Bomb squads need to inspect, move and disrupt a suspect object while everyone stays behind cover. They ask for a tracked bomb disposal robot: a driven carrier with an arm and a claw, worked by radio or tether from its own cameras. It travels in a van, passes house doors, and crosses kerbs, gravel and mud. Indoors the crew takes off the tracks and it runs on its wheels.

It carries the squad's certified tools together with the claw: two water-jet disruptors, fired one at a time, and a breaching gun. No fault in the arm's control may fire them. A stop button on the robot cuts motion and firing, while the pictures stay on.

| Target or limit | Value |
|---|---|
| Volume | 30 a year |
| Cost to build, without the tools | at most €45,000 |
| Mass with tools | at most 144 kg |
| Width | at most 750 mm |
| Length, arm folded | at most 1.8 m |
| Ground clearance on tracks | at least 80 mm |
| Speed | at least 0.5 m/s |
| Slope | 20° |
| Supply | 24 V |
| Run time, a quarter of it driving on level ground | 4 h |
| Load in the claw at full reach | 10 kg |
| Reach ahead of the tracks | at least 0.8 m |
| Claw height, held level | floor to 1.5 m |
| Load slung from the arm close in | 820 N |
| Handholds along both sides | 250 N |
| Weather | steady rain |
| Each disruptor (given) | barrel 38 mm, breech M32 × 1.5, 2.2 kg, 25 N·s a shot |
| Gun (given) | 3.2 kg, 26 J of recoil, M6 thread on the bore line and M8 24 mm below |

**Design reasoning**

## What loads the machine

Two arm cases govern: 10 kg at full reach, and 820 N slung close in. I estimate the boom and all it carries at 38 kg. With the sling at the middle of the boom's deck, the shoulder then needs about 1,280 N·m and the elbow 430 N·m. At the lifting eye, 0.29 m further out, they need about 1,380 and 668 N·m.

The third case is a shot. A disruptor firing alone, with about 3 kg recoiling, has 25² / (2 × 3) = 104 J.

On a 20° slope, 176 kg with payload needs 590 N to climb and perhaps 160 N to roll. Turning on the spot drags the end wheels sideways: at a friction of 0.7 that takes 0.7 × 2/3 × 1,630 N × 0.356 m = 270 N·m, or with rolling some 92 N·m a side.

| Choice | Taken | Alternative, and why it loses |
|---|---|---|
| Drive | one gearmotor a side, chains to every axle | A third-size motor at each wheel: a wheel that alone grips a kerb gets 27 N·m, not 80 |
| Aiming sideways | turn the whole robot | Turntable: its bearing must carry the 1,380 N·m, and it adds mass |
| Shoulder | two 3 kN screw actuators | Rotary drive: the 80 N·m wheel gearmotor needs another 18:1 stage |
| Small joints | self-locking worm | Planetary alone: 7.5 N·m against 31 needed, so another stage and a brake |
| Disruptors | slide back 100 mm | Fixed clamp with 5 mm of give: 104 J / 5 mm = 21 kN |
| Battery | lead-acid, 22 kg | Lithium, about 7 kg at 120 Wh/kg: dearer, and the cost aim decides |

## Wheels that can wear a track

Each side has three 4.00-6 pneumatic wheels. The track closes round soft tyres, which are then inflated against it. Its U-shaped guides leave 104 mm for a 100 mm tyre. One wide guide joins the belt's ends with two rows of screws, so the track opens there.

The axles stand 355.6 mm apart, which is 28 chain pitches. With 20-tooth sprockets, each chain has 76 whole pitches and no cranked link. Sliding acetal rollers take up wear.

The gearmotor hangs on the rear axle. A torque arm in rubber only stops it turning, so it doesn't fight the axle bearings for alignment.

## An arm that folds over its hull

The shoulder sits at the tail, so the 720 mm lower arm and the boom fold forward over the hull. The lift actuators start near the hull floor and pass the deck through rubber boots.

The elbow pair has its shortest lever, 79 mm, with the arm stretched. With the lifting eye's load kept off that position, 430 N·m there sizes the actuators. Their 3 kN, 94.5 mm inside each arm plate's middle, bends the 20 mm pivot shaft to 283 N·m / 785 mm³ = 361 MPa. S235 would yield; hardened and tempered 42CrMo4 doesn't.

Claw and disruptors each ride on a 25 mm square steel tube with 300 mm of travel. The lifting eye is a 20 mm bar screwed between the boom's rails, under the deck's front end.

| Axis | Needed | Given |
|---|---|---|
| Wheels, a side | 61 N·m to climb; 92 N·m to turn on the spot | 80 N·m; 160 N·m briefly, heating to be tested |
| Shoulder | about 1,280 N·m; 1,380 N·m with the lifting eye's load | 2 × 3,000 × 0.244 = 1,464 N·m at least |
| Elbow | about 430 N·m stretched; 668 N·m with the lifting eye's load | 2 × 3,000 × 0.079 = 474 N·m at least; 822 N·m from 25° short of stretched |
| Claw slide | about 400 N, mostly friction in its guides | 1,500 N |
| Tool slide | 1.2 kN at a shot | 4.5 kN locked |
| Tool tilt | about 6 N·m to move; 59 N·m to hold at a shot | 54 N·m to move; the worm locks to hold |
| Wrist | about 31 N·m | 0.36 × 7.5 × 20 = 54 N·m |
| Claw roll | 10 N·m, load 100 mm off axis | 0.36 × 2.2 × 27 = 21 N·m |
| Jaw tips | 98 / (2 × 0.3) = 164 N | 27 N·m / 0.132 m = 204 N |
| Head pan and tilt | a few N·m | 16 N·m |

## Six small joints, one worm drive

Wrist, roll, grip, tool tilt, pan and head tilt share one arrangement: a 32 mm gearmotor, a single-start worm and a bronze wheel. The head doesn't need 16 N·m, but shared parts serve the cost aim at 30 robots a year. The 4.6° lead angle locks the joint without a brake. The price is efficiency, which I estimate at 36 per cent.

One worm turns both jaw wheels, so the jaws close together. The roll joint is built on the bench as a cartridge. Its far worm bearing can't pass the roll wheel and goes into the block first, so that worm has a sliding journal at that end.

## Letting the tools kick

Both barrels slide in one clamp and are tied by a steel yoke to a 100 mm hydraulic absorber. One barrel alone needs 104 J / 0.1 m = 1.04 kN on average, and I allow 1.2 kN at the peak. That acts 44 mm below the tilt axis, so the worm wheel holds about 59 N·m with the mount's weight.

The barrels lie beside the knuckle, so a shot also twists the mount. A milled box, dowelled to both cheeks, closes the fork and makes them share that twist.

The gun has its own damper: 26 J over 25 mm.

## Thirty a year: plate, tube and little tooling

| Pieces | Material | Process, and what it asks |
|---|---|---|
| Hull, lid, covers, track guides | aluminium 5052-H32 | laser and brake; bend radius of at least one thickness; the hull is welded |
| Arm plates, boom rails, lifting eye, 20 mm | aluminium 6061-T6 | laser; pivot holes reamed in a jig |
| Knuckles, claw block, grip body | aluminium 6061-T6 | milled; the worm wheels' slots have 5.2 mm corners |
| Actuator pivots, axles, worms | 42CrMo4 | turned; pivots and bearing seats ground |
| Slide tubes; recoil yoke | S355 | sawn; milled |
| Rail frame | S235 tube; posts solid bar | sawn, welded |
| Jaws | stainless 304 | laser |
| Journals, chain rollers; slide guides | acetal | turned; milled |
| Belts, cleats | natural rubber | cut to length |
| Boots | EPDM | pressed in a mould |
| Gaskets | foam | laser |
| Nose camera hood | ASA | printed |

Actuators, gearmotors, worm wheels, wheels, chains, cameras and radio are bought.

## Power, stop and firing

Two 12 V, 35 Ah batteries fill the nose, the room that the lift actuators leave free. The stop button opens the motor contactor and, with a second contact, the separate 12 V firing supply. Video hangs on another 12 V branch and stays on.

Each firing box needs its key and a code. No motor board can fire a tool. The gun's supply also needs a relay that closes only while the claw reads clear of the muzzle.

## Cables that follow the arm

Cables from the hull loop behind the shoulder to a junction box on the lower arm. From its six keyed connectors they run between the arm plates to the elbow actuators and the boom. A spring reel takes up the claw's cable as its tube slides. A slip ring feeds the grip motor, so the claw rolls endlessly.

## Building it and opening it

The hull is welded and painted first. Axle cartridges, gearmotors, electronics, batteries and lift actuators follow, then the chains and the covers. The arm, boom and tools go on next, and the wheels and tracks last.

For service, six latches free the nose lid over the batteries. The electronics cover comes off rearward once the mast aerial is unscrewed; the leads through it must be freed too.

## Check against the brief

| Target | Verdict |
|---|---|
| 30 a year | Met: little dedicated tooling |
| €45,000 | Not costed; lead-acid batteries, shared drives and laser-cut plate serve it. Parts and labour must be added up before release |
| 144 kg | **Missed**: about 166 kg estimated |
| Width 750 mm | Met: 680 mm |
| Length 1.8 m | Met: 1.57 m, disruptor muzzles to tether reel, with the lower arm 26° forward, the boom nearly level and both slides in |
| Clearance 80 mm | Met: 97 mm under the screw heads; 73 mm on bare tyres |
| 0.5 m/s | Met: 37 rpm on a 163 mm radius gives 0.63 m/s |
| 20° slope | Motors give 980 N against 750; tyre grip in the track to be tested |
| 24 V | Met |
| 4 h | To be tested: electronics take about 16 of 35 Ah, leaving the motors at most 19 A for one hour. Emptied in 4 h the batteries give less than their rating; the maker's figure must go into this sum |
| 10 kg at full reach | Joints carry it by estimate: the elbow needs 191 for the boom, 56 for some 19 kg slid out 0.3 m and 98 × 1.37 for the load, 381 N·m of 474. About the front axle 98 × 1.18 + 38 × 9.81 × 0.5 = 302 N·m tip against 490. Jaw friction to be tested |
| Reach 0.8 m | Met: 1.0 m |
| Floor to 1.5 m | Met: 1.70 m; at the bottom the elbow is 0.49 m up and 1.1 m of boom can dip 30°, to the floor |
| 820 N slung | Met by estimate, on level ground with both slides in. The middle of the boom's deck never gets ahead of the tracks, and a strop round the boom can slide outward when the boom dips, so the load hangs from the lifting eye, up to 0.1 m ahead of the tracks. The elbow needs 430 + 820 × 0.29 = 668 N·m and gives 2 × 3,000 × 0.137 = 822 at 25° short of stretched; the controller keeps it at least that far short, unless the crew frees the last 25° for work with the claw. The shoulder needs 820 × 1.13 + 450 for the arm itself, about 1,380 N·m, and there gives 2 × 3,000 × 0.304 = 1,824. About the front axle, load and boom tip with 820 × 0.29 + 38 × 9.81 × 0.25 = 331 N·m, and the other 128 kg hold with 128 × 9.81 × 0.39 = 490. The eye's bar sees 410 N × 91 mm / 1,333 mm³ = 28 MPa |
| Handholds 250 N | Met by estimate: 138 MPa in the rail, and 118 MPa in its post if the rear end gives no help, against 235. A post of tube would see about 210 MPa, too little in hand where people pull, so the posts are solid 16 mm bar: 210 × (16⁴ − 13⁴) / 16⁴ = 118 MPa, for about 0.4 kg more |
| Disruptors and gun | Fit; recoil to be tested |
| Stop and firing | Met by the circuit; to be tested |
| Rain | Open: head tray and grip slots must be closed, then tested |
| Kerbs, gravel, mud | To be tested on tracks |

Lithium batteries would save 15 kg and still miss the mass limit. So I ask the buyer: may the robot weigh 166 kg, or shall we pay for lithium and take another 7 kg out of hull, arm and boom, whose strength must then be worked out again?

Other weak spots stay open:
- The grip's wheel slots are open and need cleaning after work in soil; they need covers.
- The head tray is open underneath; it needs a flexible skirt round the yoke.
- A single disruptor shot brings the tilt wheel's flanks close to their limit, by estimate. If both fired at once they would be overloaded, and the mount must then be inspected. A larger wheel or a longer absorber stroke must give more margin.
- The panned head can meet the slide tubes and the cable reel; the controller limits it by the encoders, which is to be tested.
- The controller can't feel a slung load. If the crew frees the elbow's last 25° with a load in the lifting eye, each 3 kN elbow actuator may have to hold 668 / (2 × 0.079) = 4,200 N. The eye then gets up to 0.41 m ahead of the front axle, where load and boom tip with 820 × 0.41 + 38 × 9.81 × 0.35 = 467 N·m against 490: even on level ground the robot is close to falling forward. A load sensor at the eye must keep those 25° locked; the model has none yet.

Open points, which the model below doesn't show yet:
- Mass: release waits for the buyer's answer.
- Rain and soil: covers for the grip's wheel slots and a skirt under the head tray.
- Tool tilt: a larger wheel or a longer absorber stroke.
- Lifting eye: a load sensor.

design.py (build123d, millimetres) builds the pieces and their assembly, and ends with product, the parts list, where each made piece names the folder of its shop programs. Its other words: bodies: what moves as one, the first standing still; joins: how the copies of a body hold; joints: a tree, each at 0 in the pose drawn; stops: copies that meet at the end of a range; loops: pins that close a linkage; couples: gears, screws, belts and cables; cables: drawn only; order: each copy with the way it comes from, and how far; show: about six seconds of the product at work; bends: pressed aside as the other moves; carries: the load of its use; yearly: how many are made in a year; spec: the ratings, loads, sizes and flows of such a product; drives: what moves each axis; tools: tool points with their payload; tolerances: datums, sizes and fits that matter, by piece. Part 1 of 5:

FILE: design.py
"""Six-wheeled bomb disposal robot on removable tracks. x: the robot's left, y: its rear, z: up; the origin lies on the floor under the middle axle."""

import math
from collections import defaultdict
from contextlib import contextmanager

from build123d import *


X, Y, Z, O = Vector(1, 0, 0), Vector(0, 1, 0), Vector(0, 0, 1), Vector(0, 0, 0)
SIDE = {-1: "right", 1: "left"}
SIDES = tuple(SIDE)
CUT = Mode.SUBTRACT
PITCH = {3: 0.5, 4: 0.7, 5: 0.8, 6: 1, 8: 1.25, 10: 1.5, 16: 1.5, 20: 1.5, 22: 1, 23: 1, 25: 1.5, 32: 1.5}  # ISO 261; from 16 up the fine threads of glands, connectors and dampers
CLEAR = {3: 3.4, 4: 4.5, 5: 5.5, 6: 6.6, 8: 9}  # ISO 273
SUNK = {5: (11.2, 11.6, 3), 8: (17.92, 18.4, 5)}  # ISO 10642: head, countersink and key
SKIN = 2  # covers and boxes
SLIP = 0.4  # a side, between a folded and coated cover and what it goes over
SEAT_FIT = 0.01  # k5, under the inner rings of ball bearings
DOWEL_D = 8  # ISO 2338 m6, in reamed holes

# Hull
HULL_X, SIDE_T, PAN_T = 172, 6, 4
INNER_X = HULL_X - SIDE_T
NOSE_Y, TAIL_Y, FLOOR_Z, DECK_Z, TAIL_Z = -458, 520, 102, 357, 444
SOLE_Z = FLOOR_Z + PAN_T
CREASE_Y, SLOPE, LIP, GASKET, GAP = -145, 15, 16, 2, 1  # the gap is left between folded and welded pieces
RIM_Z = DECK_Z - SKIN - GASKET
SILL_T, NOSE_SEAL = 3, 9  # the sills under the nose lid, and the width of its gasket
LID_X, LID_FRONT, LID_REAR = HULL_X + GAP + SKIN, NOSE_Y - GAP - SKIN, 83
DECK_T, LEDGE, SEAM_Y, TONGUE_X, TONGUE_Y = 5, 15, 165, 112, -5
LEDGE_X, LEDGE_Y = INNER_X - LEDGE / 2, (88, 444)
DECK_SCREWS, PANEL_SCREWS = (185, 305, 425), (100, 150)
BULK_Y, BULK_T = -154, 5
WELL_X, WELL_Y, TRAY_Z, TRAY_SCREWS, WELL_SCREWS = 125, (215, 445), 298, (265, 385), (226, 305, 434)
COVER_X, COVER_Y, COVER_Z, COVER_SCREWS = WELL_X + LEDGE + SLIP + SKIN, (195, 462), 405, (240, 345, 420)
COVER_SCREW_Z = DECK_Z + 12
COVER_SOCKETS = [(x, COVER_Y[0], 381) for x in (-120, 15, 120)]
FLANGE_SCREWS = [(a, b, 0) for a in (-14, 14) for b in (-14, 14)]  # of the middle one
COVER_GROMMETS = [(x, COVER_Y[1], 378) for x in (-100, 0, 100)]
SIDE_VENT, COVER_VENTS, VENT_D = (-270, 250), [(x, COVER_Y[1], 381) for x in (-50, 50)], 25  # 5 cm2 in and out for the batteries' gas, to IEC 62485-2
DECK_GLANDS = [(-20, 100, DECK_Z), (133, 104, DECK_Z)]
STOP_X, STOP_SCREWS, TOW_X = 74, (130, 158, 184), 150
REAR_STOP, REAR_KEY, REAR_SOCKET = (-90, TAIL_Y, 300), (-20, TAIL_Y, 300), (60, TAIL_Y, 300)
CONVERTER_AT = (10, TAIL_Y - PAN_T, 215)
BATTERY, BATTERY_Y, STRAP_SCREW = (195, 130, 155), (-349, -219), (-436, 290)  # size U1
PAD, BATTERY_GAP = (10, 7), 3  # the top pad free and squeezed, and the room that foam fills beside the batteries
NOSE_CAMERA_AT, HOOD_WAY, HOOD_SCREWS = -232, 22, [(s * 33, y, 0) for s in SIDES for y in (-30, 30)]

# Running gear
AXLE_Z, WHEELBASE, AXLE_D, TRACK_X = 184, 355.6, 25, 280
AXLES = {"front": -WHEELBASE, "middle": 0, "rear": WHEELBASE}
TYRE_R, TYRE_W, RIM_R = 160, 100, 87  # 4.00-6
BELT_T, BELT_W, CLEATS, CLEAT_H, CLEAT_W, TRACK_PHASE = 6, 120, 35, 18, 28, 45
BELT_R = TYRE_R + BELT_T / 2
BELT_LENGTH = 4 * WHEELBASE + 2 * math.pi * BELT_R
GUIDE_T, GUIDE_W, GUIDE_X, GUIDE_H, GUIDE_SCREWS = 6, 16, 57, 62, (-39, -13, 13, 39)
SPLICE, SPLICE_W, SPLICE_ROWS = 25, 40, (-12, 12)  # the belt's ends meet on this guide, with a row of screws in each
TRACK_SHOULDER = (8, 5)  # of the track screws: it stops the head when the belt is squeezed by a sixth
HOUSING_BOLTS = [(41 * math.cos(math.radians(a)), 41 * math.sin(math.radians(a)), 0) for a in (45, 135, 225, 315)]
PILOT_D, FLANGE_T, HOUSING_L, BEARING_AT, HUB_AT = 64, 8, 60, (-1, 35), (73, 143)  # outward from the hull's side
KEY, AXLE_KEYS = (8, 7, 40), (110, -34, -86)  # DIN 6885 A; wheel, sprockets, gearbox
CHAIN_PITCH, ROLLER, TEETH, CHAIN_X, SPROCKET_L = 12.7, 8.51, 20, (142, 120), 22  # ISO 606 08B-1
SPROCKET_R = CHAIN_PITCH / 2 / math.sin(math.pi / TEETH)
CHAINS, LINK_R = (("rear", "middle"), ("middle", "front")), 5.9
IDLER_D, IDLER_BORE, IDLER_L, TAKE_UP = 40, 20, 46, 60  # pushed right down, a roller takes up 20 mm, 2 per cent of its chain
TENSIONER_Y, TENSIONER_Z, TENSIONER_T = (WHEELBASE / 2, -WHEELBASE / 2), AXLE_Z + SPROCKET_R + LINK_R + IDLER_D / 2, 8
TENSIONER_BOLTS = [(-3 - TAKE_UP, y, 0) for y in (-30, 30)]  # below and beside the roller's axis
DRIVE_X, DRIVE_FOOT, TORQUE_ARM, TORQUE_ARM_T = 66, -58, 215, 10
DRIVE_FEET = [(x, y, DRIVE_FOOT) for x in (-30, 30) for y in (-45, 45)]

# Rails and what stands on them
RAIL, RAIL_X, RAIL_Z, RAIL_Y, POST_Y, POST_Z, FOOT_T = 16, 305, 430, (-375, 545), -178, 275, 5
FOOT_SCREWS, RAIL_BOLT_X = [(POST_Y + d, 295) for d in (-17, 17)], 120
RAIL_TOP, RAIL_WALL, RAIL_CORNER = RAIL_Z + RAIL / 2, 1.5, 3
MAST, WHIP, SPEAKER, TETHER = (130, 588), (246, 518), (257, 450), (35, 592)
RADIO_X, RADIO_Y, RADIO_Z, RADIO, RADIO_T = -225, 446, 590, (55, 180, 200), 6
RADIO_SCREWS, RADIO_FEET = [(RADIO_Y + d, RADIO_Z + e) for d in (-11, 11) for e in (-114, 114)], [(RADIO_Y + d, 320) for d in (-34, 10)]

# Lower arm: its z runs along it and its y toward its back
SHOULDER, ARM_LEAN, ARM_L, ARM_X, PLATE_T, SHAFT_D = Vector(0, 485, 398), 26, 720, 163.5, 20, 20
ARM_IN, SHAFT_PLAY = ARM_X - PLATE_T, 0.05
LIFT_PIN, ELBOW_BASE, BACK, TIES, TIE = (52, 300), (25, 405), 76, (268, 402), 20
LIFT_X, LIFT_FOOT, LIFT_SHUT, LIFT_STROKE, LUG_T = 74, Vector(0, -117, 144), 460, 330, 8
ELBOW_X, ELBOW_SHUT, ELBOW_STROKE, EYE_W, ROD_D, BARREL_D = 59, 345, 220, 20, 22, 38
BOOT_Y, BOOT_SCREWS = 78, [(x, y, 0) for x in (-28, 28) for y in (-68, 68)]
BOX, BOX_AT, SOCKET_PITCH, SOCKET_USES = (284, 154, 84), 335, 36, ("claw", "gun", "elbow", "head", "pan", "tools")
BOX_SOCKETS, BOX_SCREWS = {use: (SOCKET_PITCH * (k - 2.5), -17, 0) for k, use in enumerate(SOCKET_USES)}, [(x, BOX_AT - u, 0) for x in (-110, 110) for u in TIES]
BOARD, BOARD_HOLES, BOX_BOARDS = (110, 100), [(x, y, 0) for x in (-50, 50) for y in (-45, 45)], (-65, 65)
BOARD_PORTS = {"supply": (0, -42), "heavy 1": (-27, -42), "heavy 2": (27, -42), "bus": (48, 0), "sense": (-48, 0), **{f"light {k + 1}": (22 * k - 33, 42) for k in range(4)}}
BOX_LID_SCREWS = [(x, s) for s in SIDES for x in (-100, 0, 100)]
BOX_UNITS = {"Signal hub": (-70, 32), "Firing relay": (70, 32)}

# Boom: from the elbow, forward is -y
BOOM_RISE, BOOM_X, BOOM_PIN, BOOM_TOP, BOOM_DECK_T, BOOM_Y = 2, 141, (-270, 5), 48, 6, (30, -612)
BOOM_FACE = BOOM_TOP + BOOM_DECK_T
BOOM_SCREWS = [(s * (BOOM_X - PLATE_T / 2), y) for s in SIDES for y in (10, -130, -330, -470, -560)]
SLING, SLING_EYE = (-584, BOOM_TOP - TIE / 2), (22, -14)  # the lifting eye's bar, and the eye's bore and height in it
SLING_SCREWS = [(s * 50, SLING[0]) for s in SIDES]
SLIDE_X, SLIDE_Z, TUBE, TUBE_WALL, TUBE_DROP = 100, 74, 25, 3, 3
CLAW_TUBE_L, TOOL_TUBE_L = 950, 720
SLIDE_GUIDES, SLIDE_GUIDE_H, SLIDE_GUIDE_SCREW = (-420, -600), 44, 19
KNUCKLE_Y, CLAW_OUT, REACH_STROKE, REACH_SHUT, REACH_X, REACH_REAR = -826, 50, 300, 405, 52, -225
LUG_AT, SLIDE_LUG_T, TANG_SCREWS, CABLE_HOLE = REACH_REAR - REACH_SHUT - KNUCKLE_Y, 8, (48, 74), 146
REACH_Z = SLIDE_Z + SLIDE_LUG_T / 2 + 8
GUN_X, GUN_Z, BREECH_Y, RING_Y, SIGHT = -215, 92, -80, -630, (-163, -628)
BREECH, BREECH_W, BREECH_H, BREECH_PINS, GUN_BOX_Y = (-10, 30), 45, 55, 13, -420  # the block's ends from its lever, and lever and dowel to each side of its middle
BUTT, GUN_RECOIL, GUN_GUIDE_Z, GUN_GUIDE_D = 40, 25, -24, 10  # the butt stands so far ahead of the block, on a damper in line with the bore and a guide below it

# The worm drive that wrist, roll, grip, tool tilt, pan and tilt share
MODULE, WHEEL_TEETH, ROLL_TEETH, WHEEL_W, WORM_D, THREAD_L = 2, 20, 27, 16, 25, 28
LEAD, FLANK, BACKLASH = math.pi * MODULE, math.tan(math.radians(20)), 0.06  # the lead angle is 4.6 degrees; worm and wheel each have this backlash
CENTRES, ROLL_CENTRES = ((WORM_D + MODULE * teeth) / 2 for teeth in (WHEEL_TEETH, ROLL_TEETH))
CASE_L, CASE_W, CASE_R, BORE = 33, 17, 27, 22  # half the length, half the width, the radius under the wheel, and the journals' bore
WORM_BEARING, WORM_BORE, SPIGOT, SHIM = 7903, 30.02, 3, 0.5  # the worm's bore is blind, and the motor's spigot closes it
MOTOR_D, MOTOR_L, MOTOR_SHAFT, MOTOR_SCREWS = 32, 85, 8, [(a, b) for a in (-13.5, 13.5) for b in (-13.5, 13.5)]
GEARMOTORS = {"Slow": (7.5, 35), "Fast": (2.2, 120)}  # N m and rpm
HEX, HEX_HOLE, HEX_PRESS, EAR_IN, EAR_T, FINGER_T = 14, 14.03, 0.02, 19, 8, 5
EAR_MIDDLE, EAR_OUT, FINGER_OUT = EAR_IN + EAR_T / 2, EAR_IN + EAR_T, EAR_IN + FINGER_T

# Claw and tool mount: from their knuckles
LEVELLED, ROLL_Z, ROLL_WORM_Y, CLAW_Y, GRIP_Y, GRIP_X, JAW_L = 2, -92, -4, (46, -53), -115, 58, 142
CLAW_SCREWS, SLEEVE_SCREWS = [(a, b) for a in (-27, 27) for b in (-28, 28)], [(a, b) for a in (-26, 26) for b in (-12, 12)]
JAW_T, JAW_SCREWS, CLAW_CAMERA_SCREWS = 15, [(4, -68, 0), (4, -82, 0)], [(x, -27, CASE_W) for x in (-14, 14)]
TOOL_D, TOOL_X, TOOL_Z, MUZZLE, TOOL_L, CLAMP_HALF = 38, (52, 116), -44, -276, 330, 28
TOOL_BREECH, BREECH_NUT, RECOIL, CLAMP_Y, YOKE_T = 32, (42, 12), 100, (-42, 16), 20  # the yoke recoils with the barrels, and at rest lies on the clamp's rear face
YOKE_Y, TOOL_MIDDLE = CLAMP_Y[1] + YOKE_T / 2, sum(TOOL_X) / 2
DAMPER_D, DAMPER_ROD, DAMPER_STUD, ABSORBER_NOSE = 20, 8, 6, (16, 18)  # both recoil dampers, and the thread and length of the nose on the disruptors' one
SIGHT_Z, SIGHT_T, FIRING_BOX, TOOL_CAMERA, TOOL_LASERS = TOOL_Z + CLAMP_HALF, 4, (78, 22), (105, -62), [(72, -70), (138, -70)]

# Head: from its tilt axis
PAN_Y, YOKE_H, HEAD_NOD = -75, 75, 4
HEAD_X, HEAD_Y, HEAD_Z, HOOD_Y, HOOD_Z = 85, (-50, 123), (11, 133), (-106, 153), 38
EYE_X, EYE_Z, HEAD_SCREWS, HEAD_SCREW_Z, LAMP_X, LAMP_Y, SHELF_T = 38, 80, (-25, 35, 95), 63, 39, -70, 4
CASE_TOP = CENTRES + CASE_W
CASE_BOLTS, CASE_TOP_SCREWS = [(y, 8) for y in (-28.5, 28.5)], [(x, y, CASE_TOP) for x in (-14, 14) for y in (-16, 16)]

# Units on the electronics tray: middle and size
TRAY_UNITS = {"Drive controller": ((-62, 290), (104, 130, 36)), "Contactor": ((-80, 405), (50, 60, 58)), "Signal hub": ((0, 405), (74, 60, 30)), "Fuse block": ((82, 405), (64, 64, 34))}
TRAY_BOARD = (60, 295)
UNITS = {name: size for name, (_, size) in TRAY_UNITS.items()} | {"Converter": (74, 60, 30), "Firing relay": (60, 50, 30)}
HUB_PORTS = [(x, y, UNITS["Signal hub"][2]) for y in (-11, 11) for x in (-27, -9, 9, 27)]
RELAY_PORTS = {name: (x, y, UNITS["Firing relay"][2]) for name, x, y in (("in", -16, 11), ("coil", 16, 11), ("gun", -16, -11), ("tools", 16, -11))}


# ---------------------------------------------------------------- features

hole_table = []  # kind, size, mouth, direction, depth, and whether it goes through: for the piece that was built last


def at(origin=O, z=Z, x=None):
    return Location(Plane(origin, x_dir=x, z_dir=z))


def span(half):
    return -half, half


def block(xs, ys, zs, mode=Mode.ADD):
    with Locations((min(xs), min(ys), min(zs))):
        Box(abs(xs[1] - xs[0]), abs(ys[1] - ys[0]), abs(zs[1] - zs[0]), align=Align.MIN, mode=mode)


def rod(d, start, along, length, mode=Mode.ADD):
    with Locations(at(start, along)):
        Cylinder(d / 2, length, align=(Align.CENTER, Align.CENTER, Align.MIN), mode=mode)


def drill(d, points, along, depth, kind="drill", through=True):
    with Locations(*[at(p, along) for p in points]):
        Cylinder(d / 2, depth, align=(Align.CENTER, Align.CENTER, Align.MIN), mode=CUT)
    if kind:
        hole_table.extend((kind, d, Vector(p), along, depth, through) for p in points)


def ream(d, points, along, depth):
    drill(d, points, along, depth, "ream")


def tap(d, points, along, depth, through=True):
    drill(d, points, along, depth, "tap", through)
    if not through:
        drill(tap_drill(d), points, along, depth + 2 * PITCH[d], None)


def sink(d, across, point, along, depth):
    """A hole with a 90 degree countersink."""
    drill(d, [point], along, depth, "sink", across)
    with Locations(at(point, along)):
        Cone(across / 2, d / 2, (across - d) / 2, align=(Align.CENTER, Align.CENTER, Align.MIN), mode=CUT)


def tap_drill(d):
    return round(d - PITCH[d] + 0.01, 1)


def hexagon(across, mode=Mode.ADD, turn=0):
    RegularPolygon(across / 2, 6, major_radius=False, rotation=turn, mode=mode)


def broach(point, along, corner, depth):
    """A hole for the hexagon shaft, with a corner toward that direction."""
    with BuildSketch(Plane(point, x_dir=corner, z_dir=along)) as section:
        hexagon(HEX_HOLE)
    extrude(section.sketch, depth, mode=CUT)
    hole_table.append(("hex", HEX, Vector(point), along, depth, corner))


def outline(*corners):
    """A face through corners (x, y), or (x, y, radius) where they are round."""
    with BuildSketch() as face:
        Polygon(*[c[:2] for c in corners], align=None)
        for c in corners:
            if len(c) > 2 and c[2]:
                fillet(face.vertices().sort_by_distance((c[0], c[1], 0))[0], c[2])
    return face.sketch


def oblong(xs, ys, r=0):
    return outline((xs[0], ys[0], r), (xs[1], ys[0], r), (xs[1], ys[1], r), (xs[0], ys[1], r))


def bend_radius(t):
    return t if t < 6 else 1.5 * t


def folded(t, *points):
    """The section of a sheet that lies to the left of a line of points."""
    line, r = [Vector(p) for p in points], bend_radius(t)
    ways = [(b - a).normalized() for a, b in zip(line, line[1:])]
    near, far = [], []
    for p, a, b in zip(line, ways[:1] + ways, ways + ways[-1:]):
        q, turn = p + Z.cross(a + b) * (t / (1 + a.dot(b))), round(a.cross(b).Z, 6)
        near.append((p.X, p.Y, r + t if turn > 0 else r if turn else 0))
        far.append((q.X, q.Y, r if turn > 0 else r + t if turn else 0))
    return outline(*near, *far[::-1])


def prism(face, axis, ends, mode=Mode.ADD):
    """Extrudes a face between two places on an axis; it is drawn in (y, z) for X, (x, z) for Y and (x, y) for Z."""
    plane = Plane.YZ.offset(min(ends)) if axis is X else Plane.XZ.offset(-max(ends)) if axis is Y else Plane.XY.offset(min(ends))
    with BuildSketch(plane) as section:
        add(face)
    extrude(section.sketch, abs(ends[1] - ends[0]), mode=mode)


def turned(*profile, axis=Axis.Z, mode=Mode.ADD):
    """Revolves corners (radius, place along the axis)."""
    with BuildSketch(Plane.XZ if axis == Axis.Z else Plane.XY) as section:
        add(outline(*profile))
    revolve(section.sketch, axis, mode=mode)


def ring(inside, outside, z0, z1, edge=0):
    a, b = inside / 2, outside / 2
    turned(*([(a, z0), (b - edge, z0), (b, z0 + edge), (b, z1 - edge), (b - edge, z1), (a, z1)] if edge else [(a, z0), (b, z0), (b, z1), (a, z1)]))


def pan(xs, ys, z, side, end, t=SKIN):
    """A folded box with its floor at height z, its side walls to one height and its end walls to another, above or below it."""
    up = 1 if side > z else -1
    prism(folded(t, *[(xs[0], side), (xs[0], z), (xs[1], z), (xs[1], side)][::up]), Y, (ys[0] + 2 * t, ys[1] - 2 * t))
    prism(folded(t, *[(ys[0], end), (ys[0], z), (ys[1], z), (ys[1], end)][::up]), X, (xs[0] + 2 * t, xs[1] - 2 * t))
    for k, way in enumerate((1, -1)):  # the walls close the corners above the reliefs
        block(xs, (ys[k], ys[k] + way * t), (z + up * 3 * t, end))
        block((xs[k], xs[k] + way * t), (ys[0] + t + 0.4, ys[1] - t - 0.4), (z + up * 3 * t, side))


def square_tube(size, wall, r, axis, ends):
    prism(oblong(span(size / 2), span(size / 2), r), axis, ends)
    prism(oblong(span(size / 2 - wall), span(size / 2 - wall), r - wall), axis, ends, CUT)


def keyseat(width, length, middle, floor):
    """For a parallel key on the +x side of a shaft along z."""
    with BuildSketch(Plane.YZ.offset(floor)) as seat:
        with Locations((0, middle)):
            SlotOverall(length, width, rotation=90)
    extrude(seat.sketch, width, mode=CUT)


def rim_z(y):
    """The top edge of the hull under the nose lid's slope."""
    return DECK_Z - (CREASE_Y - y) * math.tan(math.radians(SLOPE)) - (SKIN + GASKET) / math.cos(math.radians(SLOPE))


# Frames of the links, and the pins that the actuators join
NOSE = Pos(0, CREASE_Y, DECK_Z) * Rot(SLOPE, 0, 0)
ARM = Pos(SHOULDER) * Rot(ARM_LEAN, 0, 0)
BOOM = Pos((ARM * Pos(0, 0, ARM_L)).position) * Rot(-BOOM_RISE, 0, 0)
LIFT_TOP, ELBOW_FOOT, ELBOW_TOP = (ARM * Pos(0, *LIFT_PIN)).position, (ARM * Pos(0, *ELBOW_BASE)).position, (BOOM * Pos(0, *BOOM_PIN)).position
LIFT_WAY = (LIFT_TOP - LIFT_FOOT).normalized()
BOOT = at(LIFT_FOOT + LIFT_WAY * ((DECK_Z - LIFT_FOOT.Z) / LIFT_WAY.Z), LIFT_WAY, X)  # where the lift actuator passes the deck
NOSE_L = (CREASE_Y - NOSE_Y) / math.cos(math.radians(SLOPE))
NOSE_SEAT, NOSE_SILL_Y = NOSE * Pos(0, 0, -SKIN - GASKET), (-NOSE_L - 1, NOSE_SEAL - NOSE_L)  # the plane that the nose gasket lies on, and its sill's edges
FRONT_Z = (NOSE_SEAT * Pos(0, NOSE_SILL_Y[0], -SILL_T)).position.Z  # the front wall ends under the sill
CATCH, CATCH_DROP = (14, 6, 6), 7
LID_EDGE_Z = DECK_Z - (CREASE_Y - LID_FRONT) * math.tan(math.radians(SLOPE))
LATCHES = [(Vector(s * 113, NOSE_Y, LID_EDGE_Z - CATCH_DROP), -Y) for s in SIDES] + [(Vector(s * HULL_X, y, DECK_Z - CATCH_DROP), X * s) for s in SIDES for y in (-88, 62)]
LATCH_SCREWS = [(x, -50, 0) for x in (-6, 6)]


def unit_feet(size):
    return [(0, s * (size[1] / 2 - 10), 0) for s in SIDES]


def converter_screws():
    return [(CONVERTER_AT[0], TAIL_Y, CONVERTER_AT[2] + y) for _, y, _ in unit_feet(UNITS["Converter"])]


def latch_screws(out):
    return [(at(p, way, Z.cross(way)) * Pos(q)).position for p, way in LATCHES if way == out for q in LATCH_SCREWS]


# ---------------------------------------------------------------- hull

def make_hull_side():
    with BuildPart() as side:
        prism(outline((NOSE_Y, FLOOR_Z, 2 * PAN_T), (TAIL_Y, FLOOR_Z, 2 * PAN_T), (TAIL_Y, TAIL_Z, 4), (464, TAIL_Z, 20), (420, DECK_Z, 10), (LID_REAR + 1, DECK_Z),
                      (LID_REAR + 1, RIM_Z), (CREASE_Y + 0.5, RIM_Z), (NOSE_Y, rim_z(NOSE_Y))), X, (0, SIDE_T))
        drill(PILOT_D + 0.6, [(0, y, AXLE_Z) for y in AXLES.values()], X, SIDE_T)
        drill(CLEAR[8], [(0, y + a, AXLE_Z + b) for y in AXLES.values() for a, b, _ in HOUSING_BOLTS] + [(0, y + b, TENSIONER_Z + a) for y in TENSIONER_Y for a, b, _ in TENSIONER_BOLTS], X, SIDE_T)
        drill(VENT_D + 0.4, [(0, *SIDE_VENT)], X, SIDE_T)
        tap(16, [LIFT_FOOT], X, SIDE_T)  # drill and reamer reach the welded lugs through it
        ream(SHAFT_D, [SHOULDER], X, SIDE_T)
        tap(6, [(0, y, z) for y, z in FOOT_SCREWS + RADIO_FEET], X, SIDE_T)
        tap(3, [(0, p.Y, p.Z) for p in latch_screws(X)], X, SIDE_T)
    return side.part


def make_hull_pan():
    with BuildPart() as hull:
        prism(folded(PAN_T, (NOSE_Y, FRONT_Z), (NOSE_Y, FLOOR_Z), (TAIL_Y, FLOOR_Z), (TAIL_Y, TAIL_Z - 3)), X, span(INNER_X))
        drill(CLEAR[8], [(s * DRIVE_X, WHEELBASE - TORQUE_ARM, FLOOR_Z) for s in SIDES], Z, PAN_T)
        drill(CLEAR[6], [(0, STRAP_SCREW[0], FLOOR_Z)], Z, PAN_T)
        drill(CLEAR[5], [(s * STOP_X, NOSE_Y, z) for s in SIDES for z in STOP_SCREWS], Y, PAN_T)
        drill(CLEAR[8], [(s * TOW_X, NOSE_Y, AXLE_Z) for s in SIDES], Y, PAN_T)
        tap(3, latch_screws(-Y), Y, PAN_T)
        drill(22.4, [REAR_STOP, REAR_KEY], -Y, PAN_T)  # IEC 60947-5-1 panel holes
        drill(20.4, [REAR_SOCKET], -Y, PAN_T)
        drill(CLEAR[4], converter_screws(), -Y, PAN_T)
        drill(CLEAR[6], [(s * RAIL_BOLT_X, TAIL_Y, RAIL_Z) for s in SIDES], -Y, PAN_T)
    return hull.part


def make_bulkhead():
    half = [(100, SOLE_Z), (100, 262, 15), (INNER_X, 262), (INNER_X, 340)]
    with BuildPart() as wall:
        prism(outline(*half, *[(-c[0], *c[1:]) for c in half[::-1]]), Y, (0, BULK_T))
        for xs in ((-125, -28), (28, 125)):  # cable ways
            prism(oblong(xs, (278, 325), 20), Y, (0, BULK_T), CUT)
        prism(oblong(span(44), (132, 252), 20), Y, (0, BULK_T), CUT)  # air way
        drill(CLEAR[6], [(0, 0, STRAP_SCREW[1])], Y, BULK_T)
    return wall.part


def make_actuator_lug():
    with BuildPart() as lug:
        prism(outline((BULK_Y + BULK_T, SOLE_Z + 8), (BULK_Y + BULK_T + 8, SOLE_Z), (-75, SOLE_Z), (-100, 158, 18), (BULK_Y + BULK_T, 175)), X, span(LUG_T / 2))
        ream(12, [LIFT_FOOT - X * (LUG_T / 2)], X, LUG_T)
    return lug.part


def make_deck_ledge():
    with BuildPart() as ledge:
        block(span(LEDGE / 2), LEDGE_Y, (-LEDGE, 0))
        tap(5, [(0, y, 0) for y in DECK_SCREWS + PANEL_SCREWS], -Z, LEDGE)
    return ledge.part


def make_rear_deck():
    with BuildPart() as deck:
        prism(oblong(span(INNER_X - GAP), (SEAM_Y + GAP, TAIL_Y - PAN_T - GAP), 3), Z, (-DECK_T, 0))
        prism(oblong(span(WELL_X + 0.3), WELL_Y, 1), Z, (-DECK_T, 0), CUT)
        drill(CLEAR[5], [(s * LEDGE_X, y, 0) for s in SIDES for y in DECK_SCREWS] + [(s * (WELL_X + LEDGE / 2), y, 0) for s in SIDES for y in WELL_SCREWS], -Z, DECK_T)
    return deck.part


def make_cover_ledge():
    with BuildPart() as ledge:
        block(span(LEDGE / 2), WELL_Y, (0, 20))
        tap(5, [(-LEDGE / 2, y, COVER_SCREW_Z - DECK_Z) for y in COVER_SCREWS + TRAY_SCREWS], X, LEDGE)
        tap(5, [(0, y, 0) for y in WELL_SCREWS], Z, 20)
    return ledge.part


def make_boot_panel():
    half = [(TONGUE_X, TONGUE_Y, 3), (TONGUE_X, LID_REAR + GAP, 3), (INNER_X - GAP, LID_REAR + GAP, 3), (INNER_X - GAP, SEAM_Y, 3)]
    with BuildPart() as panel:
        prism(outline(*half, *[(-x, y, r) for x, y, r in half[::-1]]), Z, (-DECK_T, 0))
        for s in SIDES:
            prism(oblong((s * LIFT_X - 21, s * LIFT_X + 21), (BOOT_Y - 54, BOOT_Y + 54), 12), Z, (-DECK_T, 0), CUT)
        tap(4, [(s * LIFT_X + x, BOOT_Y + y, 0) for s in SIDES for x, y, _ in BOOT_SCREWS], -Z, DECK_T)
        tap(16, [(x, y, 0) for x, y, _ in DECK_GLANDS], -Z, DECK_T)
        drill(CLEAR[5], [(s * LEDGE_X, y, 0) for s in SIDES for y in PANEL_SCREWS], -Z, DECK_T)
    return panel.part


def lid_seam(ahead, behind, x):
    """A band that follows the seam between nose lid and boot panel, from so far ahead of the panel's edge to so far behind it."""
    def line(d):
        half = [(TONGUE_X + d, TONGUE_Y - d, 3), (TONGUE_X + d, LID_REAR + GAP - d, 3), (x, LID_REAR + GAP - d)]
        return [*[(-c[0], *c[1:]) for c in half[::-1]], *half]
    return outline(*line(ahead), *line(-behind)[::-1])


def make_lid_sill():
    with BuildPart() as sill:
        prism(lid_seam(13, 3.5, INNER_X - GAP), Z, (-SILL_T, 0))
    return sill.part


def make_sill_gasket():  # squeezed by a third
    with BuildPart() as gasket:
        prism(lid_seam(12, -2, INNER_X), Z, (0, 1.5 * (DECK_T - SKIN)))
    return gasket.part


def make_cover_gasket():  # squeezed by a third
    with BuildPart() as gasket:
        prism(oblong(span(COVER_X + 3), (COVER_Y[0] - 3, COVER_Y[1] + 3), 3), Z, (0, GASKET + 1))
        prism(oblong(span(COVER_X - SKIN), (COVER_Y[0] + 5, COVER_Y[1] - 5), 1), Z, (0, GASKET + 1), CUT)
    return gasket.part


BOOT_WALL, BOOT_CLAMPED, BOOT_NECK = 2, 1.6, 112
BOOT_BORE = BARREL_D - 1.5  # the neck is stretched over the actuator's barrel, and seals on it


def boot_body(wall, past):
    """The boot's outside, or with a wall its room; z runs along the actuator."""
    deck, neck = Plane(BOOT.inverse() * Pos(0, BOOT_Y, DECK_Z)), BOOT_BORE + 2 * (BOOT_WALL - wall)
    with BuildPart() as body:
        with BuildSketch(deck.offset(-past)):
            RectangleRounded(50 - 2 * wall, 116 - 2 * wall, 16 - wall)
        with BuildSketch(Plane.XY.offset(BOOT_NECK + past)):
            RectangleRounded(neck, neck, neck / 2 - 0.5)
        loft(ruled=True)
    return body.part


def boot_flange():
    with BuildPart() as flange:
        with BuildSketch(Plane(BOOT.inverse() * Pos(0, BOOT_Y, DECK_Z))):
            RectangleRounded(62, 128, 20)
        extrude(amount=BOOT_WALL / LIFT_WAY.Z, dir=Z)
    return flange.part


def make_boot():
    with BuildPart() as boot:
        add(boot_body(0, 0))
        add(boot_flange())
        add(boot_body(BOOT_WALL, 0.5), mode=CUT)
    return boot.part


def make_boot_plate():
    with BuildPart() as plate:
        prism(oblong(span(35), span(76), 4), Z, (0, SKIN))
        prism(oblong(span(25.5), (-58.5, 63), 16), Z, (0, SKIN), CUT)
        drill(CLEAR[4], BOOT_SCREWS, Z, SKIN)
    return plate.part


def make_nose_lid():
    lips = folded(SKIN, (LID_X, -LIP), (LID_X, 0), (-LID_X, 0), (-LID_X, -LIP))
    with BuildPart() as slope:
        prism(lips, Y, (-NOSE_L + 8, -6))
    with BuildPart() as lid:
        prism(folded(SKIN, (LID_REAR, DECK_Z), (CREASE_Y, DECK_Z), (LID_FRONT, LID_EDGE_Z), (LID_FRONT, LID_EDGE_Z - LIP)), X, span(LID_X - 2 * SKIN))
        prism(Pos(0, DECK_Z) * lips, Y, (CREASE_Y + 6, LID_REAR))
        add(NOSE * slope.part)
        prism(oblong(span(TONGUE_X + GAP), (TONGUE_Y - GAP, LID_REAR + 10), 3), Z, (RIM_Z, DECK_Z), CUT)
        down = Plane(NOSE).z_dir * -1
        drill(CLEAR[3], [(NOSE * Pos(x, NOSE_CAMERA_AT + y)).position for x, y, _ in HOOD_SCREWS], down, SKIN)
        drill(12, [(NOSE * Pos(0, NOSE_CAMERA_AT + HOOD_WAY)).position], down, SKIN)
    return lid.part


def make_nose_sill():  # welded on the front wall, flush with the sides' slope, so that the gasket has one flat seat
    with BuildPart() as sill:
        block(span(INNER_X), NOSE_SILL_Y, (-SILL_T, 0))
    return sill.part


def make_nose_gasket():  # squeezed by a third; its ends butt on the side gaskets at the crease
    half = [(HULL_X, -NOSE_L), (HULL_X, -0.5), (HULL_X - NOSE_SEAL, -0.5), (HULL_X - NOSE_SEAL, NOSE_SILL_Y[1], 3)]
    with BuildPart() as gasket:
        prism(outline(*half, *[(-c[0], *c[1:]) for c in half[::-1]]), Z, (0, GASKET + 1))
    return gasket.part


def make_side_gasket():
    with BuildPart() as gasket:
        block(span(SIDE_T / 2), (CREASE_Y + 0.6, LID_REAR), (0, GASKET + 1))
    return gasket.part


def make_lid_catch():
    with BuildPart() as catch:
        block(span(CATCH[0] / 2), (-CATCH[1], 0), (0, CATCH[2]))
    return catch.part


NOSE_EYE = Pos(0, -33, 27) * Rot(90 - SLOPE, 0, 0)  # the driving camera looks out level from the slope


def make_nose_hood():
    with BuildPart() as hood:
        prism(oblong(span(38), span(40), 3), Z, (0, 5))
        with BuildSketch(Plane(NOSE_EYE)):
            RectangleRounded(56, 56, 3)
        extrude(amount=-68)
        block(span(40), span(60), (-40, 0), CUT)
        with BuildSketch(Plane(NOSE_EYE)):
            with Locations((0, 3)):
                Rectangle(48.8, 42.8)
        extrude(amount=-26, mode=CUT)
        rod(12, NOSE_EYE.position + Z * 4, Plane(NOSE_EYE).z_dir * -1, 62, CUT)  # cable way
        rod(12, (0, HOOD_WAY, 0), Z, 16, CUT)
        rod(18, (0, HOOD_WAY, 0), Z, 2.4, CUT)  # room for the grommet
        drill(CLEAR[3], HOOD_SCREWS, Z, 5)
    return hood.part


def make_deck_cover():
    with BuildPart() as cover:
        pan(span(COVER_X), COVER_Y, COVER_Z, DECK_Z + GASKET, DECK_Z + GASKET)
        drill(20.4, COVER_SOCKETS, Y, SKIN)
        drill(CLEAR[3], [Vector(COVER_SOCKETS[1]) + (a, 0, b) for a, b, _ in FLANGE_SCREWS], Y, SKIN)
        drill(20, COVER_GROMMETS, -Y, SKIN)
        drill(VENT_D + 0.4, COVER_VENTS, -Y, SKIN)
        for s in SIDES:
            drill(CLEAR[5], [(s * COVER_X, y, COVER_SCREW_Z) for y in COVER_SCREWS], X * -s, SKIN)
    return cover.part


def make_electronics_tray():
    with BuildPart() as tray:
        prism(folded(SKIN, (-WELL_X, DECK_Z + 20), (-WELL_X, TRAY_Z), (WELL_X, TRAY_Z), (WELL_X, DECK_Z + 20)), Y, (WELL_Y[0] + 3, WELL_Y[1] - 3))
        for s in SIDES:
            drill(CLEAR[5], [(s * WELL_X, y, COVER_SCREW_Z) for y in TRAY_SCREWS], X * -s, SKIN)
        for ys in ((238, 320), (340, 422)):  # air ways
            prism(oblong(ys, (TRAY_Z + 14, TRAY_Z + 54), 10), X, span(WELL_X), CUT)
        drill(CLEAR[4], [(x, y + q[1], TRAY_Z) for (x, y), size in TRAY_UNITS.values() for q in unit_feet(size)], Z, SKIN)
        drill(4.2, [(TRAY_BOARD[0] + x, TRAY_BOARD[1] + y, TRAY_Z) for x, y, _ in BOARD_HOLES], Z, SKIN)
    return tray.part


def make_motor_board():
    with BuildPart() as board:
        block(span(BOARD[0] / 2), span(BOARD[1] / 2), (0, 1.6))
        drill(3.2, BOARD_HOLES, Z, 1.6)
    return board.part


STRAP_Z = SOLE_Z + BATTERY[2] + PAD[1]


def make_battery_strap():
    front = BATTERY_Y[0] - BATTERY[1] / 2 - BATTERY_GAP - GAP
    with BuildPart() as strap:
        prism(folded(3, (STRAP_SCREW[0] - 9, SOLE_Z), (front, SOLE_Z), (front, STRAP_Z), (BULK_Y, STRAP_Z), (BULK_Y, STRAP_SCREW[1] + 11)), X, span(20))
        drill(CLEAR[6], [(0, STRAP_SCREW[0], SOLE_Z)], Z, 3)
        drill(CLEAR[6], [(0, BULK_Y, STRAP_SCREW[1])], -Y, 3)
    return strap.part


def make_strap_pad():  # squeezed by 30 per cent
    with BuildPart() as pad:
        block(span(20), (BATTERY_Y[0] - 50, BATTERY_Y[1] + 50), (-PAD[0], 0))
    return pad.part


def make_battery_pad():  # squeezed by a third
    with BuildPart() as pad:
        block(span(30), span(4.5), (0, 1.5 * BATTERY_GAP))
    return pad.part


def make_battery_ledge():
    with BuildPart() as ledge:
        block(span(5), BATTERY_Y, (0, 10))
    return ledge.part


def make_battery_stop():
    with BuildPart() as stop:
        block(span(10), (0, BATTERY_Y[0] - BATTERY[1] / 2 - BATTERY_GAP - NOSE_Y - PAN_T), (118, 196))
        tap(5, [(0, 0, z) for z in STOP_SCREWS], Y, 15, False)
    return stop.part


# ---------------------------------------------------------------- running gear

CLIP_GROOVE = (55, 2.15)  # DIN 472


def make_axle_housing():  # seats for two 6205 bearings, a circlip and a 32 x 47 seal
    a, b, (groove, width) = BEARING_AT[0], BEARING_AT[1] + 15, CLIP_GROOVE
    with BuildPart() as housing:
        turned((26.5, -SIDE_T), (PILOT_D / 2 - 0.5, -SIDE_T), (PILOT_D / 2, 0.5 - SIDE_T), (PILOT_D / 2, 0), (50, 0), (50, FLANGE_T - 0.5), (49.5, FLANGE_T), (30, FLANGE_T), (30, HOUSING_L - 1), (29, HOUSING_L),
               (24, HOUSING_L), (23.5, HOUSING_L - 0.5), (23.5, b), (26, b), (26, a), (groove / 2, a), (groove / 2, a - width), (26, a - width), (26, 0.5 - SIDE_T))
        drill(CLEAR[8], HOUSING_BOLTS, Z, FLANGE_T)
    return housing.part


def axle(keys):
    r, seat, inner, outer = AXLE_D / 2 - 0.015, (AXLE_D + SEAT_FIT) / 2, keys[-1] - 22, HUB_AT[1] - 0.5
    a, b, c, d = BEARING_AT[0], BEARING_AT[0] + 15, BEARING_AT[1], BEARING_AT[1] + 15
    with BuildPart() as shaft:
        turned((0, inner), (r - 1, inner), (r, inner + 1), (r, a - 1), (seat, a), (seat, b), (16, b), (16, c), (seat, c), (seat, d), (r, d + 1), (r, outer - 1), (r - 1, outer), (0, outer))
        for z in keys:
            keyseat(KEY[0], KEY[2], z, AXLE_D / 2 - 4)
        tap(8, [(0, 0, outer)], -Z, 20, False)
    return shaft.part


def make_stub_axle():
    return axle(AXLE_KEYS[:2])


def make_drive_axle():
    return axle(AXLE_KEYS)


def make_axle_sleeve():  # the seal runs on it
    with BuildPart() as sleeve:
        ring(AXLE_D + 0.05, 32, BEARING_AT[1] + 15, HUB_AT[0], 1)
    return sleeve.part


def make_tensioner():  # the roller
    with BuildPart() as roller:
        ring(IDLER_BORE, IDLER_D, 0, IDLER_L, 1)
    return roller.part


def make_tensioner_post():
    r, head = IDLER_BORE / 2 - 0.1, IDLER_L + 0.3
    with BuildPart() as post:
        turned((0, 0), (r - 0.5, 0), (r, 0.5), (r, head), (13, head), (13, head + 2.5), (0, head + 2.5))
        tap(8, [O], Z, 20, False)
    return post.part


def make_tensioner_plate():  # x points up; it slides down the hull's side on two coach bolts
    with BuildPart() as plate:
        prism(outline((-76, -43, 10), (9, -43, 10), (9, -20, 20), (19, 0, 16), (9, 20, 20), (9, 43, 10), (-76, 43, 10)), Z, (0, TENSIONER_T))
        with BuildSketch():
            with Locations(*[(x + TAKE_UP / 2, y) for x, y, _ in TENSIONER_BOLTS]):
                RectangleRounded(TAKE_UP + 9, 8.5, 1)
        extrude(amount=TENSIONER_T, mode=CUT)
        sink(CLEAR[8], SUNK[8][1], O, Z, TENSIONER_T)
    return plate.part


def make_torque_arm():  # the gearbox hangs on its axle, and this only keeps it from turning
    half = [(41, 58, 8), (41, -58, 20), (20, -TORQUE_ARM - 21, 18)]
    with BuildPart() as arm:
        prism(outline(*half, *[(-x, y, r) for x, y, r in half[::-1]]), Z, (-TORQUE_ARM_T, 0))
        prism(outline((-15, 42, 8), (15, 42, 8), (15, -60, 30), (6, -150, 5), (-6, -150, 5), (-15, -60, 30)), Z, (-TORQUE_ARM_T, 0), CUT)
        drill(CLEAR[8], [(x, y, 0) for x, y, _ in DRIVE_FEET], -Z, TORQUE_ARM_T)
        drill(20, [(0, -TORQUE_ARM, 0)], -Z, TORQUE_ARM_T)
    return arm.part


def on_belt(s):
    """The place on the belt's inner face at a length s from the top of the front wheel, forward and down: z points out, x across."""
    s, bend = s % BELT_LENGTH, math.pi * BELT_R
    if s > BELT_LENGTH / 2:
        return Rot(180, 0, 0) * on_belt(s - BELT_LENGTH / 2)
    return Pos(0, -WHEELBASE + max(s - bend, 0), 0) * Rot(math.degrees(min(s, bend) / BELT_R), 0, 0) * Pos(0, 0, TYRE_R)


GUIDES_AT = [TRACK_PHASE + k * BELT_LENGTH / CLEATS for k in range(CLEATS)]
SCREWS_AT = [(k, y) for k in range(CLEATS) for y in (SPLICE_ROWS if k == SPLICE else (0,))]  # rows of screws: their guide, and how far along it


def make_track_belt():
    with BuildPart() as belt:
        with BuildSketch(Plane.YZ):
            SlotCenterToCenter(2 * WHEELBASE, 2 * (TYRE_R + BELT_T))
            SlotCenterToCenter(2 * WHEELBASE, 2 * TYRE_R, mode=CUT)
        extrude(amount=BELT_W / 2, both=True)
        with Locations(*[on_belt(GUIDES_AT[k]) * Pos(x, y, BELT_T / 2) for k, y in SCREWS_AT for x in GUIDE_SCREWS]):
            Cylinder(TRACK_SHOULDER[0] / 2, 2 * BELT_T, mode=CUT)
    return belt.part


CLEAT_CORNERS = [(-CLEAT_W / 2, 0), (CLEAT_W / 2, 0), (6, CLEAT_H, 7), (-6, CLEAT_H, 7)]


def make_cleat():
    with BuildPart() as cleat:
        prism(outline(*CLEAT_CORNERS), X, span(BELT_W / 2))
    return cleat.part


def track_guide(width, rows):
    with BuildPart() as guide:
        prism(folded(GUIDE_T, (GUIDE_X + 1, -GUIDE_H), (GUIDE_X + 1, 0), (-GUIDE_X - 1, 0), (-GUIDE_X - 1, -GUIDE_H)), Y, span(width / 2))
        tap(6, [(x, y, 0) for x in GUIDE_SCREWS for y in rows], -Z, GUIDE_T)
    return guide.part


def make_track_guide():
    return track_guide(GUIDE_W, (0,))


def make_splice_guide():
    return track_guide(SPLICE_W, SPLICE_ROWS)


# ---------------------------------------------------------------- rails

def rail(length):
    square_tube(RAIL, RAIL_WALL, RAIL_CORNER, X, (0, length))


def make_side_rail():
    with BuildPart() as tube:
        rail(RAIL_Y[1] - RAIL_Y[0])
    return tube.part


def make_rear_rail():
    with BuildPart() as tube:
        rail(2 * RAIL_X + RAIL)
        bolts = [RAIL_X + RAIL / 2 + s * RAIL_BOLT_X for s in SIDES]
        drill(10, [(x, -RAIL / 2, 0) for x in bolts], Y, RAIL_WALL)
        drill(CLEAR[6], [(x, RAIL / 2, 0) for x in bolts], -Y, RAIL_WALL)
    return tube.part


def make_rail_arm():
    with BuildPart() as tube:
        rail(RAIL_X - RAIL / 2 - HULL_X - FOOT_T - RAIL)
    return tube.part


def make_rail_post():  # solid, for a pull on the handholds would bend a tube to 210 MPa
    with BuildPart() as bar:
        block((0, RAIL_TOP - POST_Z), span(RAIL / 2), span(RAIL / 2))
    return bar.part


def make_rail_foot():
    with BuildPart() as foot:
        prism(oblong((POST_Y - 27, POST_Y + 27), (POST_Z - 8, 322), 5), X, span(FOOT_T / 2))
        drill(CLEAR[6], [(-FOOT_T / 2, y, z) for y, z in FOOT_SCREWS], X, FOOT_T)
    return foot.part


def make_rail_spacer():  # its nose bears on the tube's far wall, so that the bolt can't crush the tube
    r, shoulder, tip = CLEAR[6] / 2, RAIL_Y[1] - TAIL_Y - 0.5, RAIL_Y[1] - TAIL_Y + RAIL - RAIL_WALL
    with BuildPart() as spacer:
        turned((r, 0), (7.5, 0), (8, 0.5), (8, shoulder), (4.8, shoulder), (4.8, tip), (r, tip))
    return spacer.part


def make_rear_shelf():
    with BuildPart() as shelf:
        prism(oblong((-10, 170), (RAIL_Y[1] + 4, 620), 6), Z, (0, 3))
        drill(CLEAR[6], [(TETHER[0] + x, TETHER[1], 0) for x in (-20, 20)], Z, 3)
        drill(CLEAR[8], [(*MAST, 0)], Z, 3)
    return shelf.part


def make_speaker_shelf():
    with BuildPart() as shelf:
        prism(oblong((225, RAIL_X + 3), (420, RAIL_Y[1] + 11), 6), Z, (0, 3))
        drill(CLEAR[6], [(SPEAKER[0], SPEAKER[1] + y, 0) for y in (-15, 15)], Z, 3)
        drill(CLEAR[8], [(*WHIP, 0)], Z, 3)
    return shelf.part


def make_radio_bracket():
    with BuildPart() as bracket:
        prism(folded(RADIO_T, (RADIO_X, RADIO_Z + 126), (RADIO_X, 385), (-HULL_X - RADIO_T, 385), (-HULL_X - RADIO_T, 305)), Y, (RADIO_Y - 46, RADIO_Y + 21))
        prism(oblong((RADIO_Y - 34, RADIO_Y + 9), (RADIO_Z - 90, RADIO_Z + 90), 15), X, (RADIO_X, RADIO_X + RADIO_T), CUT)
        drill(CLEAR[6], [(-HULL_X, y, z) for y, z in RADIO_FEET], -X, RADIO_T)
        tap(5, [(RADIO_X, y, z) for y, z in RADIO_SCREWS], X, RADIO_T)
    return bracket.part


# ---------------------------------------------------------------- lower arm

def make_arm_plate():
    windows = [[(8, 60, 4), (22, 60, 4), (44, 160, 5), (10, 190, 5)], [(12, 208, 5), (48, 178, 5), (58, 240, 5), (14, 292, 4)],
               [(12, 335, 5), (64, 325, 5), (64, 378, 5), (8, 378, 5)], [(2, 440, 5), (56, 432, 5), (42, 484, 5), (-6, 524, 4)], [(-9, 548, 5), (32, 514, 4), (13, 660, 5), (-12, 660, 5)]]
    with BuildPart() as plate:
        prism(outline((-25, -25, 24), (21, -25, 20), (BACK + 4, 245, 60), (BACK + 4, 415, 60), (38, 560, 300), (22, ARM_L + 27, 20), (-29, ARM_L + 27, 22), (-24, 540, 200), (-2, 300, 400), (-6, 70, 100)), X, span(PLATE_T / 2))
        for corners in windows:
            prism(outline(*corners), X, span(PLATE_T / 2), CUT)
        ream(24, [(-PLATE_T / 2, 0, 0)], X, PLATE_T)  # seat of a 20 x 24 bush
        ream(SHAFT_D, [(-PLATE_T / 2, *p) for p in (LIFT_PIN, ELBOW_BASE, (0, ARM_L))], X, PLATE_T)
        drill(CLEAR[8], [(-PLATE_T / 2, BACK - TIE / 2, u) for u in TIES], X, PLATE_T)
    return plate.part

def make_arm_tie():
    with BuildPart() as tie:
        block(span(ARM_IN), span(TIE / 2), span(TIE / 2))
        for s in SIDES:
            tap(8, [(s * ARM_IN, 0, 0)], X * -s, 20, False)
        tap(5, [(x, TIE / 2, 0) for x in sorted({p[0] for p in BOX_SCREWS})], -Y, TIE)
    return tie.part


def pivot_shaft(half):
    with BuildPart() as shaft:
        ring(0, SHAFT_D - SHAFT_PLAY, -half, half, 1)
        for s in SIDES:
            tap(8, [(0, 0, s * half)], Z * -s, 18, False)
    return shaft.part


def make_shoulder_shaft():
    return pivot_shaft(HULL_X)


def make_arm_shaft():
    return pivot_shaft(ARM_X)


def make_boom_shaft():
    return pivot_shaft(BOOM_X)


SPACERS = {"Lift middle spacer": 2 * LIFT_X - EYE_W - 1, "Lift end spacer": ARM_IN - LIFT_X - EYE_W / 2 - 0.5, "Elbow middle spacer": 2 * ELBOW_X - EYE_W - 1,
           "Elbow end spacer": ARM_IN - ELBOW_X - EYE_W / 2 - 0.5, "Boom end spacer": BOOM_X - PLATE_T - ELBOW_X - EYE_W / 2 - 0.5}  # they keep the actuators' eyes in place
SPACER_D, SPACER_WALL = 25, 2.3


def spacer(length):
    with BuildPart() as tube:
        ring(SPACER_D - 2 * SPACER_WALL, SPACER_D, *span(length / 2))
    return tube.part


def make_lift_middle_spacer():
    return spacer(SPACERS["Lift middle spacer"])


def make_lift_end_spacer():
    return spacer(SPACERS["Lift end spacer"])


def make_elbow_middle_spacer():
    return spacer(SPACERS["Elbow middle spacer"])


def make_elbow_end_spacer():
    return spacer(SPACERS["Elbow end spacer"])


def make_boom_end_spacer():
    return spacer(SPACERS["Boom end spacer"])


BOX_GROMMET, BOX_LID_SCREW_Z = (0, BOX[1] / 2, 36), BOX[2] - 9


def make_junction_box():
    with BuildPart() as box:
        pan(span(BOX[0] / 2), span(BOX[1] / 2), 0, BOX[2], BOX[2])
        drill(20.4, BOX_SOCKETS.values(), Z, SKIN)
        drill(CLEAR[5], BOX_SCREWS, Z, SKIN)
        drill(20, [BOX_GROMMET], -Y, SKIN)
        drill(CLEAR[4], [Vector(middle) + p for name, middle in BOX_UNITS.items() for p in unit_feet(UNITS[name])], Z, SKIN)
        for x, s in BOX_LID_SCREWS:
            drill(5.4, [(x, s * BOX[1] / 2, BOX_LID_SCREW_Z)], Y * -s, SKIN)  # clinch nuts
    return box.part


BOX_LID_Z = BOX[2] + 2 * SKIN


def make_junction_lid():
    x, y = BOX[0] / 2 + SLIP + SKIN, BOX[1] / 2 + SLIP + SKIN
    with BuildPart() as lid:
        pan(span(x), span(y), BOX_LID_Z, BOX_LID_Z - 22, BOX_LID_Z - 22)
        for a, s in BOX_LID_SCREWS:
            drill(CLEAR[4], [(a, s * y, BOX_LID_SCREW_Z)], Y * -s, SKIN)
        drill(4.2, [(b + p[0], p[1], BOX_LID_Z) for b in BOX_BOARDS for p in BOARD_HOLES], -Z, SKIN)  # standoffs of the boards
    return lid.part


# ---------------------------------------------------------------- boom

def make_boom_rail():
    with BuildPart() as plate:
        prism(outline((BOOM_Y[0], BOOM_TOP, 4), (BOOM_Y[0], -26, 26), (-22, -26, 26), (-62, 14, 40), (-200, 10, 80), (BOOM_PIN[0], -20, 50), (-380, 22, 100),
                      (BOOM_Y[1], 26, 6), (BOOM_Y[1], BOOM_TOP)), X, span(PLATE_T / 2))
        ream(24, [(-PLATE_T / 2, 0, 0)], X, PLATE_T)  # seat of a 20 x 24 bush
        ream(SHAFT_D, [(-PLATE_T / 2, *BOOM_PIN)], X, PLATE_T)
        drill(CLEAR[8], [(-PLATE_T / 2, *SLING)], X, PLATE_T)
        tap(6, [(0, y, BOOM_TOP) for x, y in BOOM_SCREWS if x > 0], -Z, 13, False)
    return plate.part


PAN_GEARBOX = at((0, PAN_Y, BOOM_FACE + CASE_W), X, Z)
SLIDE_WAY, HEAD_WAY = (69, -165), (-66, -42)  # for cables
DECK_WAYS = [(s * SLIDE_WAY[0], SLIDE_WAY[1]) for s in SIDES]


def make_boom_deck():
    rear, front = BOOM_Y
    with BuildPart() as deck:
        prism(outline((-BOOM_X, rear, 6), (-BOOM_X, BREECH_Y + 90, 20), (GUN_X - 26, BREECH_Y + 40, 10), (GUN_X - 26, BREECH_Y - 20, 4), (GUN_X + 22, BREECH_Y - 20, 10),
                      (-BOOM_X, BREECH_Y - 66, 20), (-BOOM_X, front + 4, 4), (GUN_X + 36, front + 4, 6), (GUN_X + 24, RING_Y + 10, 6), (GUN_X - 24, RING_Y + 10, 4),
                      (GUN_X - 24, front - 34, 6), (-BOOM_X + 6, front - 34, 6), (-BOOM_X + 6, front, 6), (BOOM_X, front, 6), (BOOM_X, REACH_REAR - 30, 6), (BOOM_X + 26, REACH_REAR - 16, 6),
                      (BOOM_X + 26, REACH_REAR + 16, 6), (BOOM_X, REACH_REAR + 30, 6), (BOOM_X, rear, 6)), Z, (0, BOOM_DECK_T))
        for ys in ((-390, -290), (-570, -450)):
            prism(oblong(span(100), ys, 20), Z, (0, BOOM_DECK_T), CUT)
        drill(CLEAR[6], [(x, y, 0) for x, y in BOOM_SCREWS + SLING_SCREWS], Z, BOOM_DECK_T)
        drill(CLEAR[8], [(s * SLIDE_X + REACH_X, REACH_REAR, 0) for s in SIDES] + [(GUN_X - BREECH_PINS, BREECH_Y, 0)], Z, BOOM_DECK_T)
        drill(32, [(0, PAN_Y, 0)], Z, BOOM_DECK_T)
        drill(26, [(x, y, 0) for x, y in DECK_WAYS], Z, BOOM_DECK_T)
        tap(16, [(*HEAD_WAY, 0)], Z, BOOM_DECK_T)
        ream(DOWEL_D, [(GUN_X + BREECH_PINS, BREECH_Y, 0)], Z, BOOM_DECK_T)
        drill(CLEAR[4], [(x, GUN_BOX_Y, 0) for x, _, _ in FIRING_FEET], Z, BOOM_DECK_T)
        drill(CLEAR[5], [(GUN_X + s * 14, RING_Y, 0) for s in SIDES], Z, BOOM_DECK_T)
        tap(5, [(s * SLIDE_X + e * SLIDE_GUIDE_SCREW, y, 0) for s in SIDES for e in SIDES for y in SLIDE_GUIDES] + [(SIGHT[0] + s * 11, SIGHT[1] + 6, 0) for s in SIDES], Z, BOOM_DECK_T)
        drill(CLEAR[4], [(z, PAN_Y - y, 0) for y, z in CASE_BOLTS], Z, BOOM_DECK_T)
    return deck.part


def make_lifting_eye():  # a bar between the boom's rails; a shackle's bow or a strop goes through its eye
    end, (bore, low) = BOOM_X - PLATE_T, SLING_EYE
    half = [(end, TIE / 2), (end, -TIE / 2), (30, -TIE / 2, 10), (22, -38, 14)]
    with BuildPart() as bar:
        prism(outline(*half, *[(-c[0], *c[1:]) for c in half[::-1]]), Y, span(TIE / 2))
        for s in SIDES:
            sink(bore, bore + 6, (0, s * TIE / 2, low), Y * -s, TIE)
            tap(8, [(s * end, 0, 0)], X * -s, 20, False)
        tap(6, [(x, 0, TIE / 2) for x, _ in SLING_SCREWS], -Z, 13, False)
    return bar.part


def make_slide_guide():
    half, z = TUBE / 2 + 0.2, SLIDE_Z - BOOM_FACE
    with BuildPart() as guide:
        prism(outline((-25, 0), (25, 0), (25, SLIDE_GUIDE_H, 2), (-25, SLIDE_GUIDE_H, 2)), Y, span(10))
        prism(oblong(span(half), (z - half, z + half), 3), Y, span(10), CUT)
        drill(CLEAR[5], [(s * SLIDE_GUIDE_SCREW, 0, SLIDE_GUIDE_H) for s in SIDES], -Z, SLIDE_GUIDE_H)
    return guide.part


def slide_tube(length, tapped=()):
    with BuildPart() as tube:
        square_tube(TUBE, TUBE_WALL, 3, Y, (CASE_L, CASE_L + length))
        drill(CLEAR[5], [(-TUBE / 2, y, 0) for y in TANG_SCREWS], X, TUBE)
        drill(14, [(0, CABLE_HOLE, TUBE / 2)], -Z, TUBE)
        for z in tapped:
            tap(5, [(-TUBE / 2, CASE_L + length - PLATE_T / 2, z)], X, TUBE_WALL)
    return tube.part


def make_claw_tube():
    return slide_tube(CLAW_TUBE_L, REEL_BOLTS)


def make_tool_tube():
    return slide_tube(TOOL_TUBE_L)
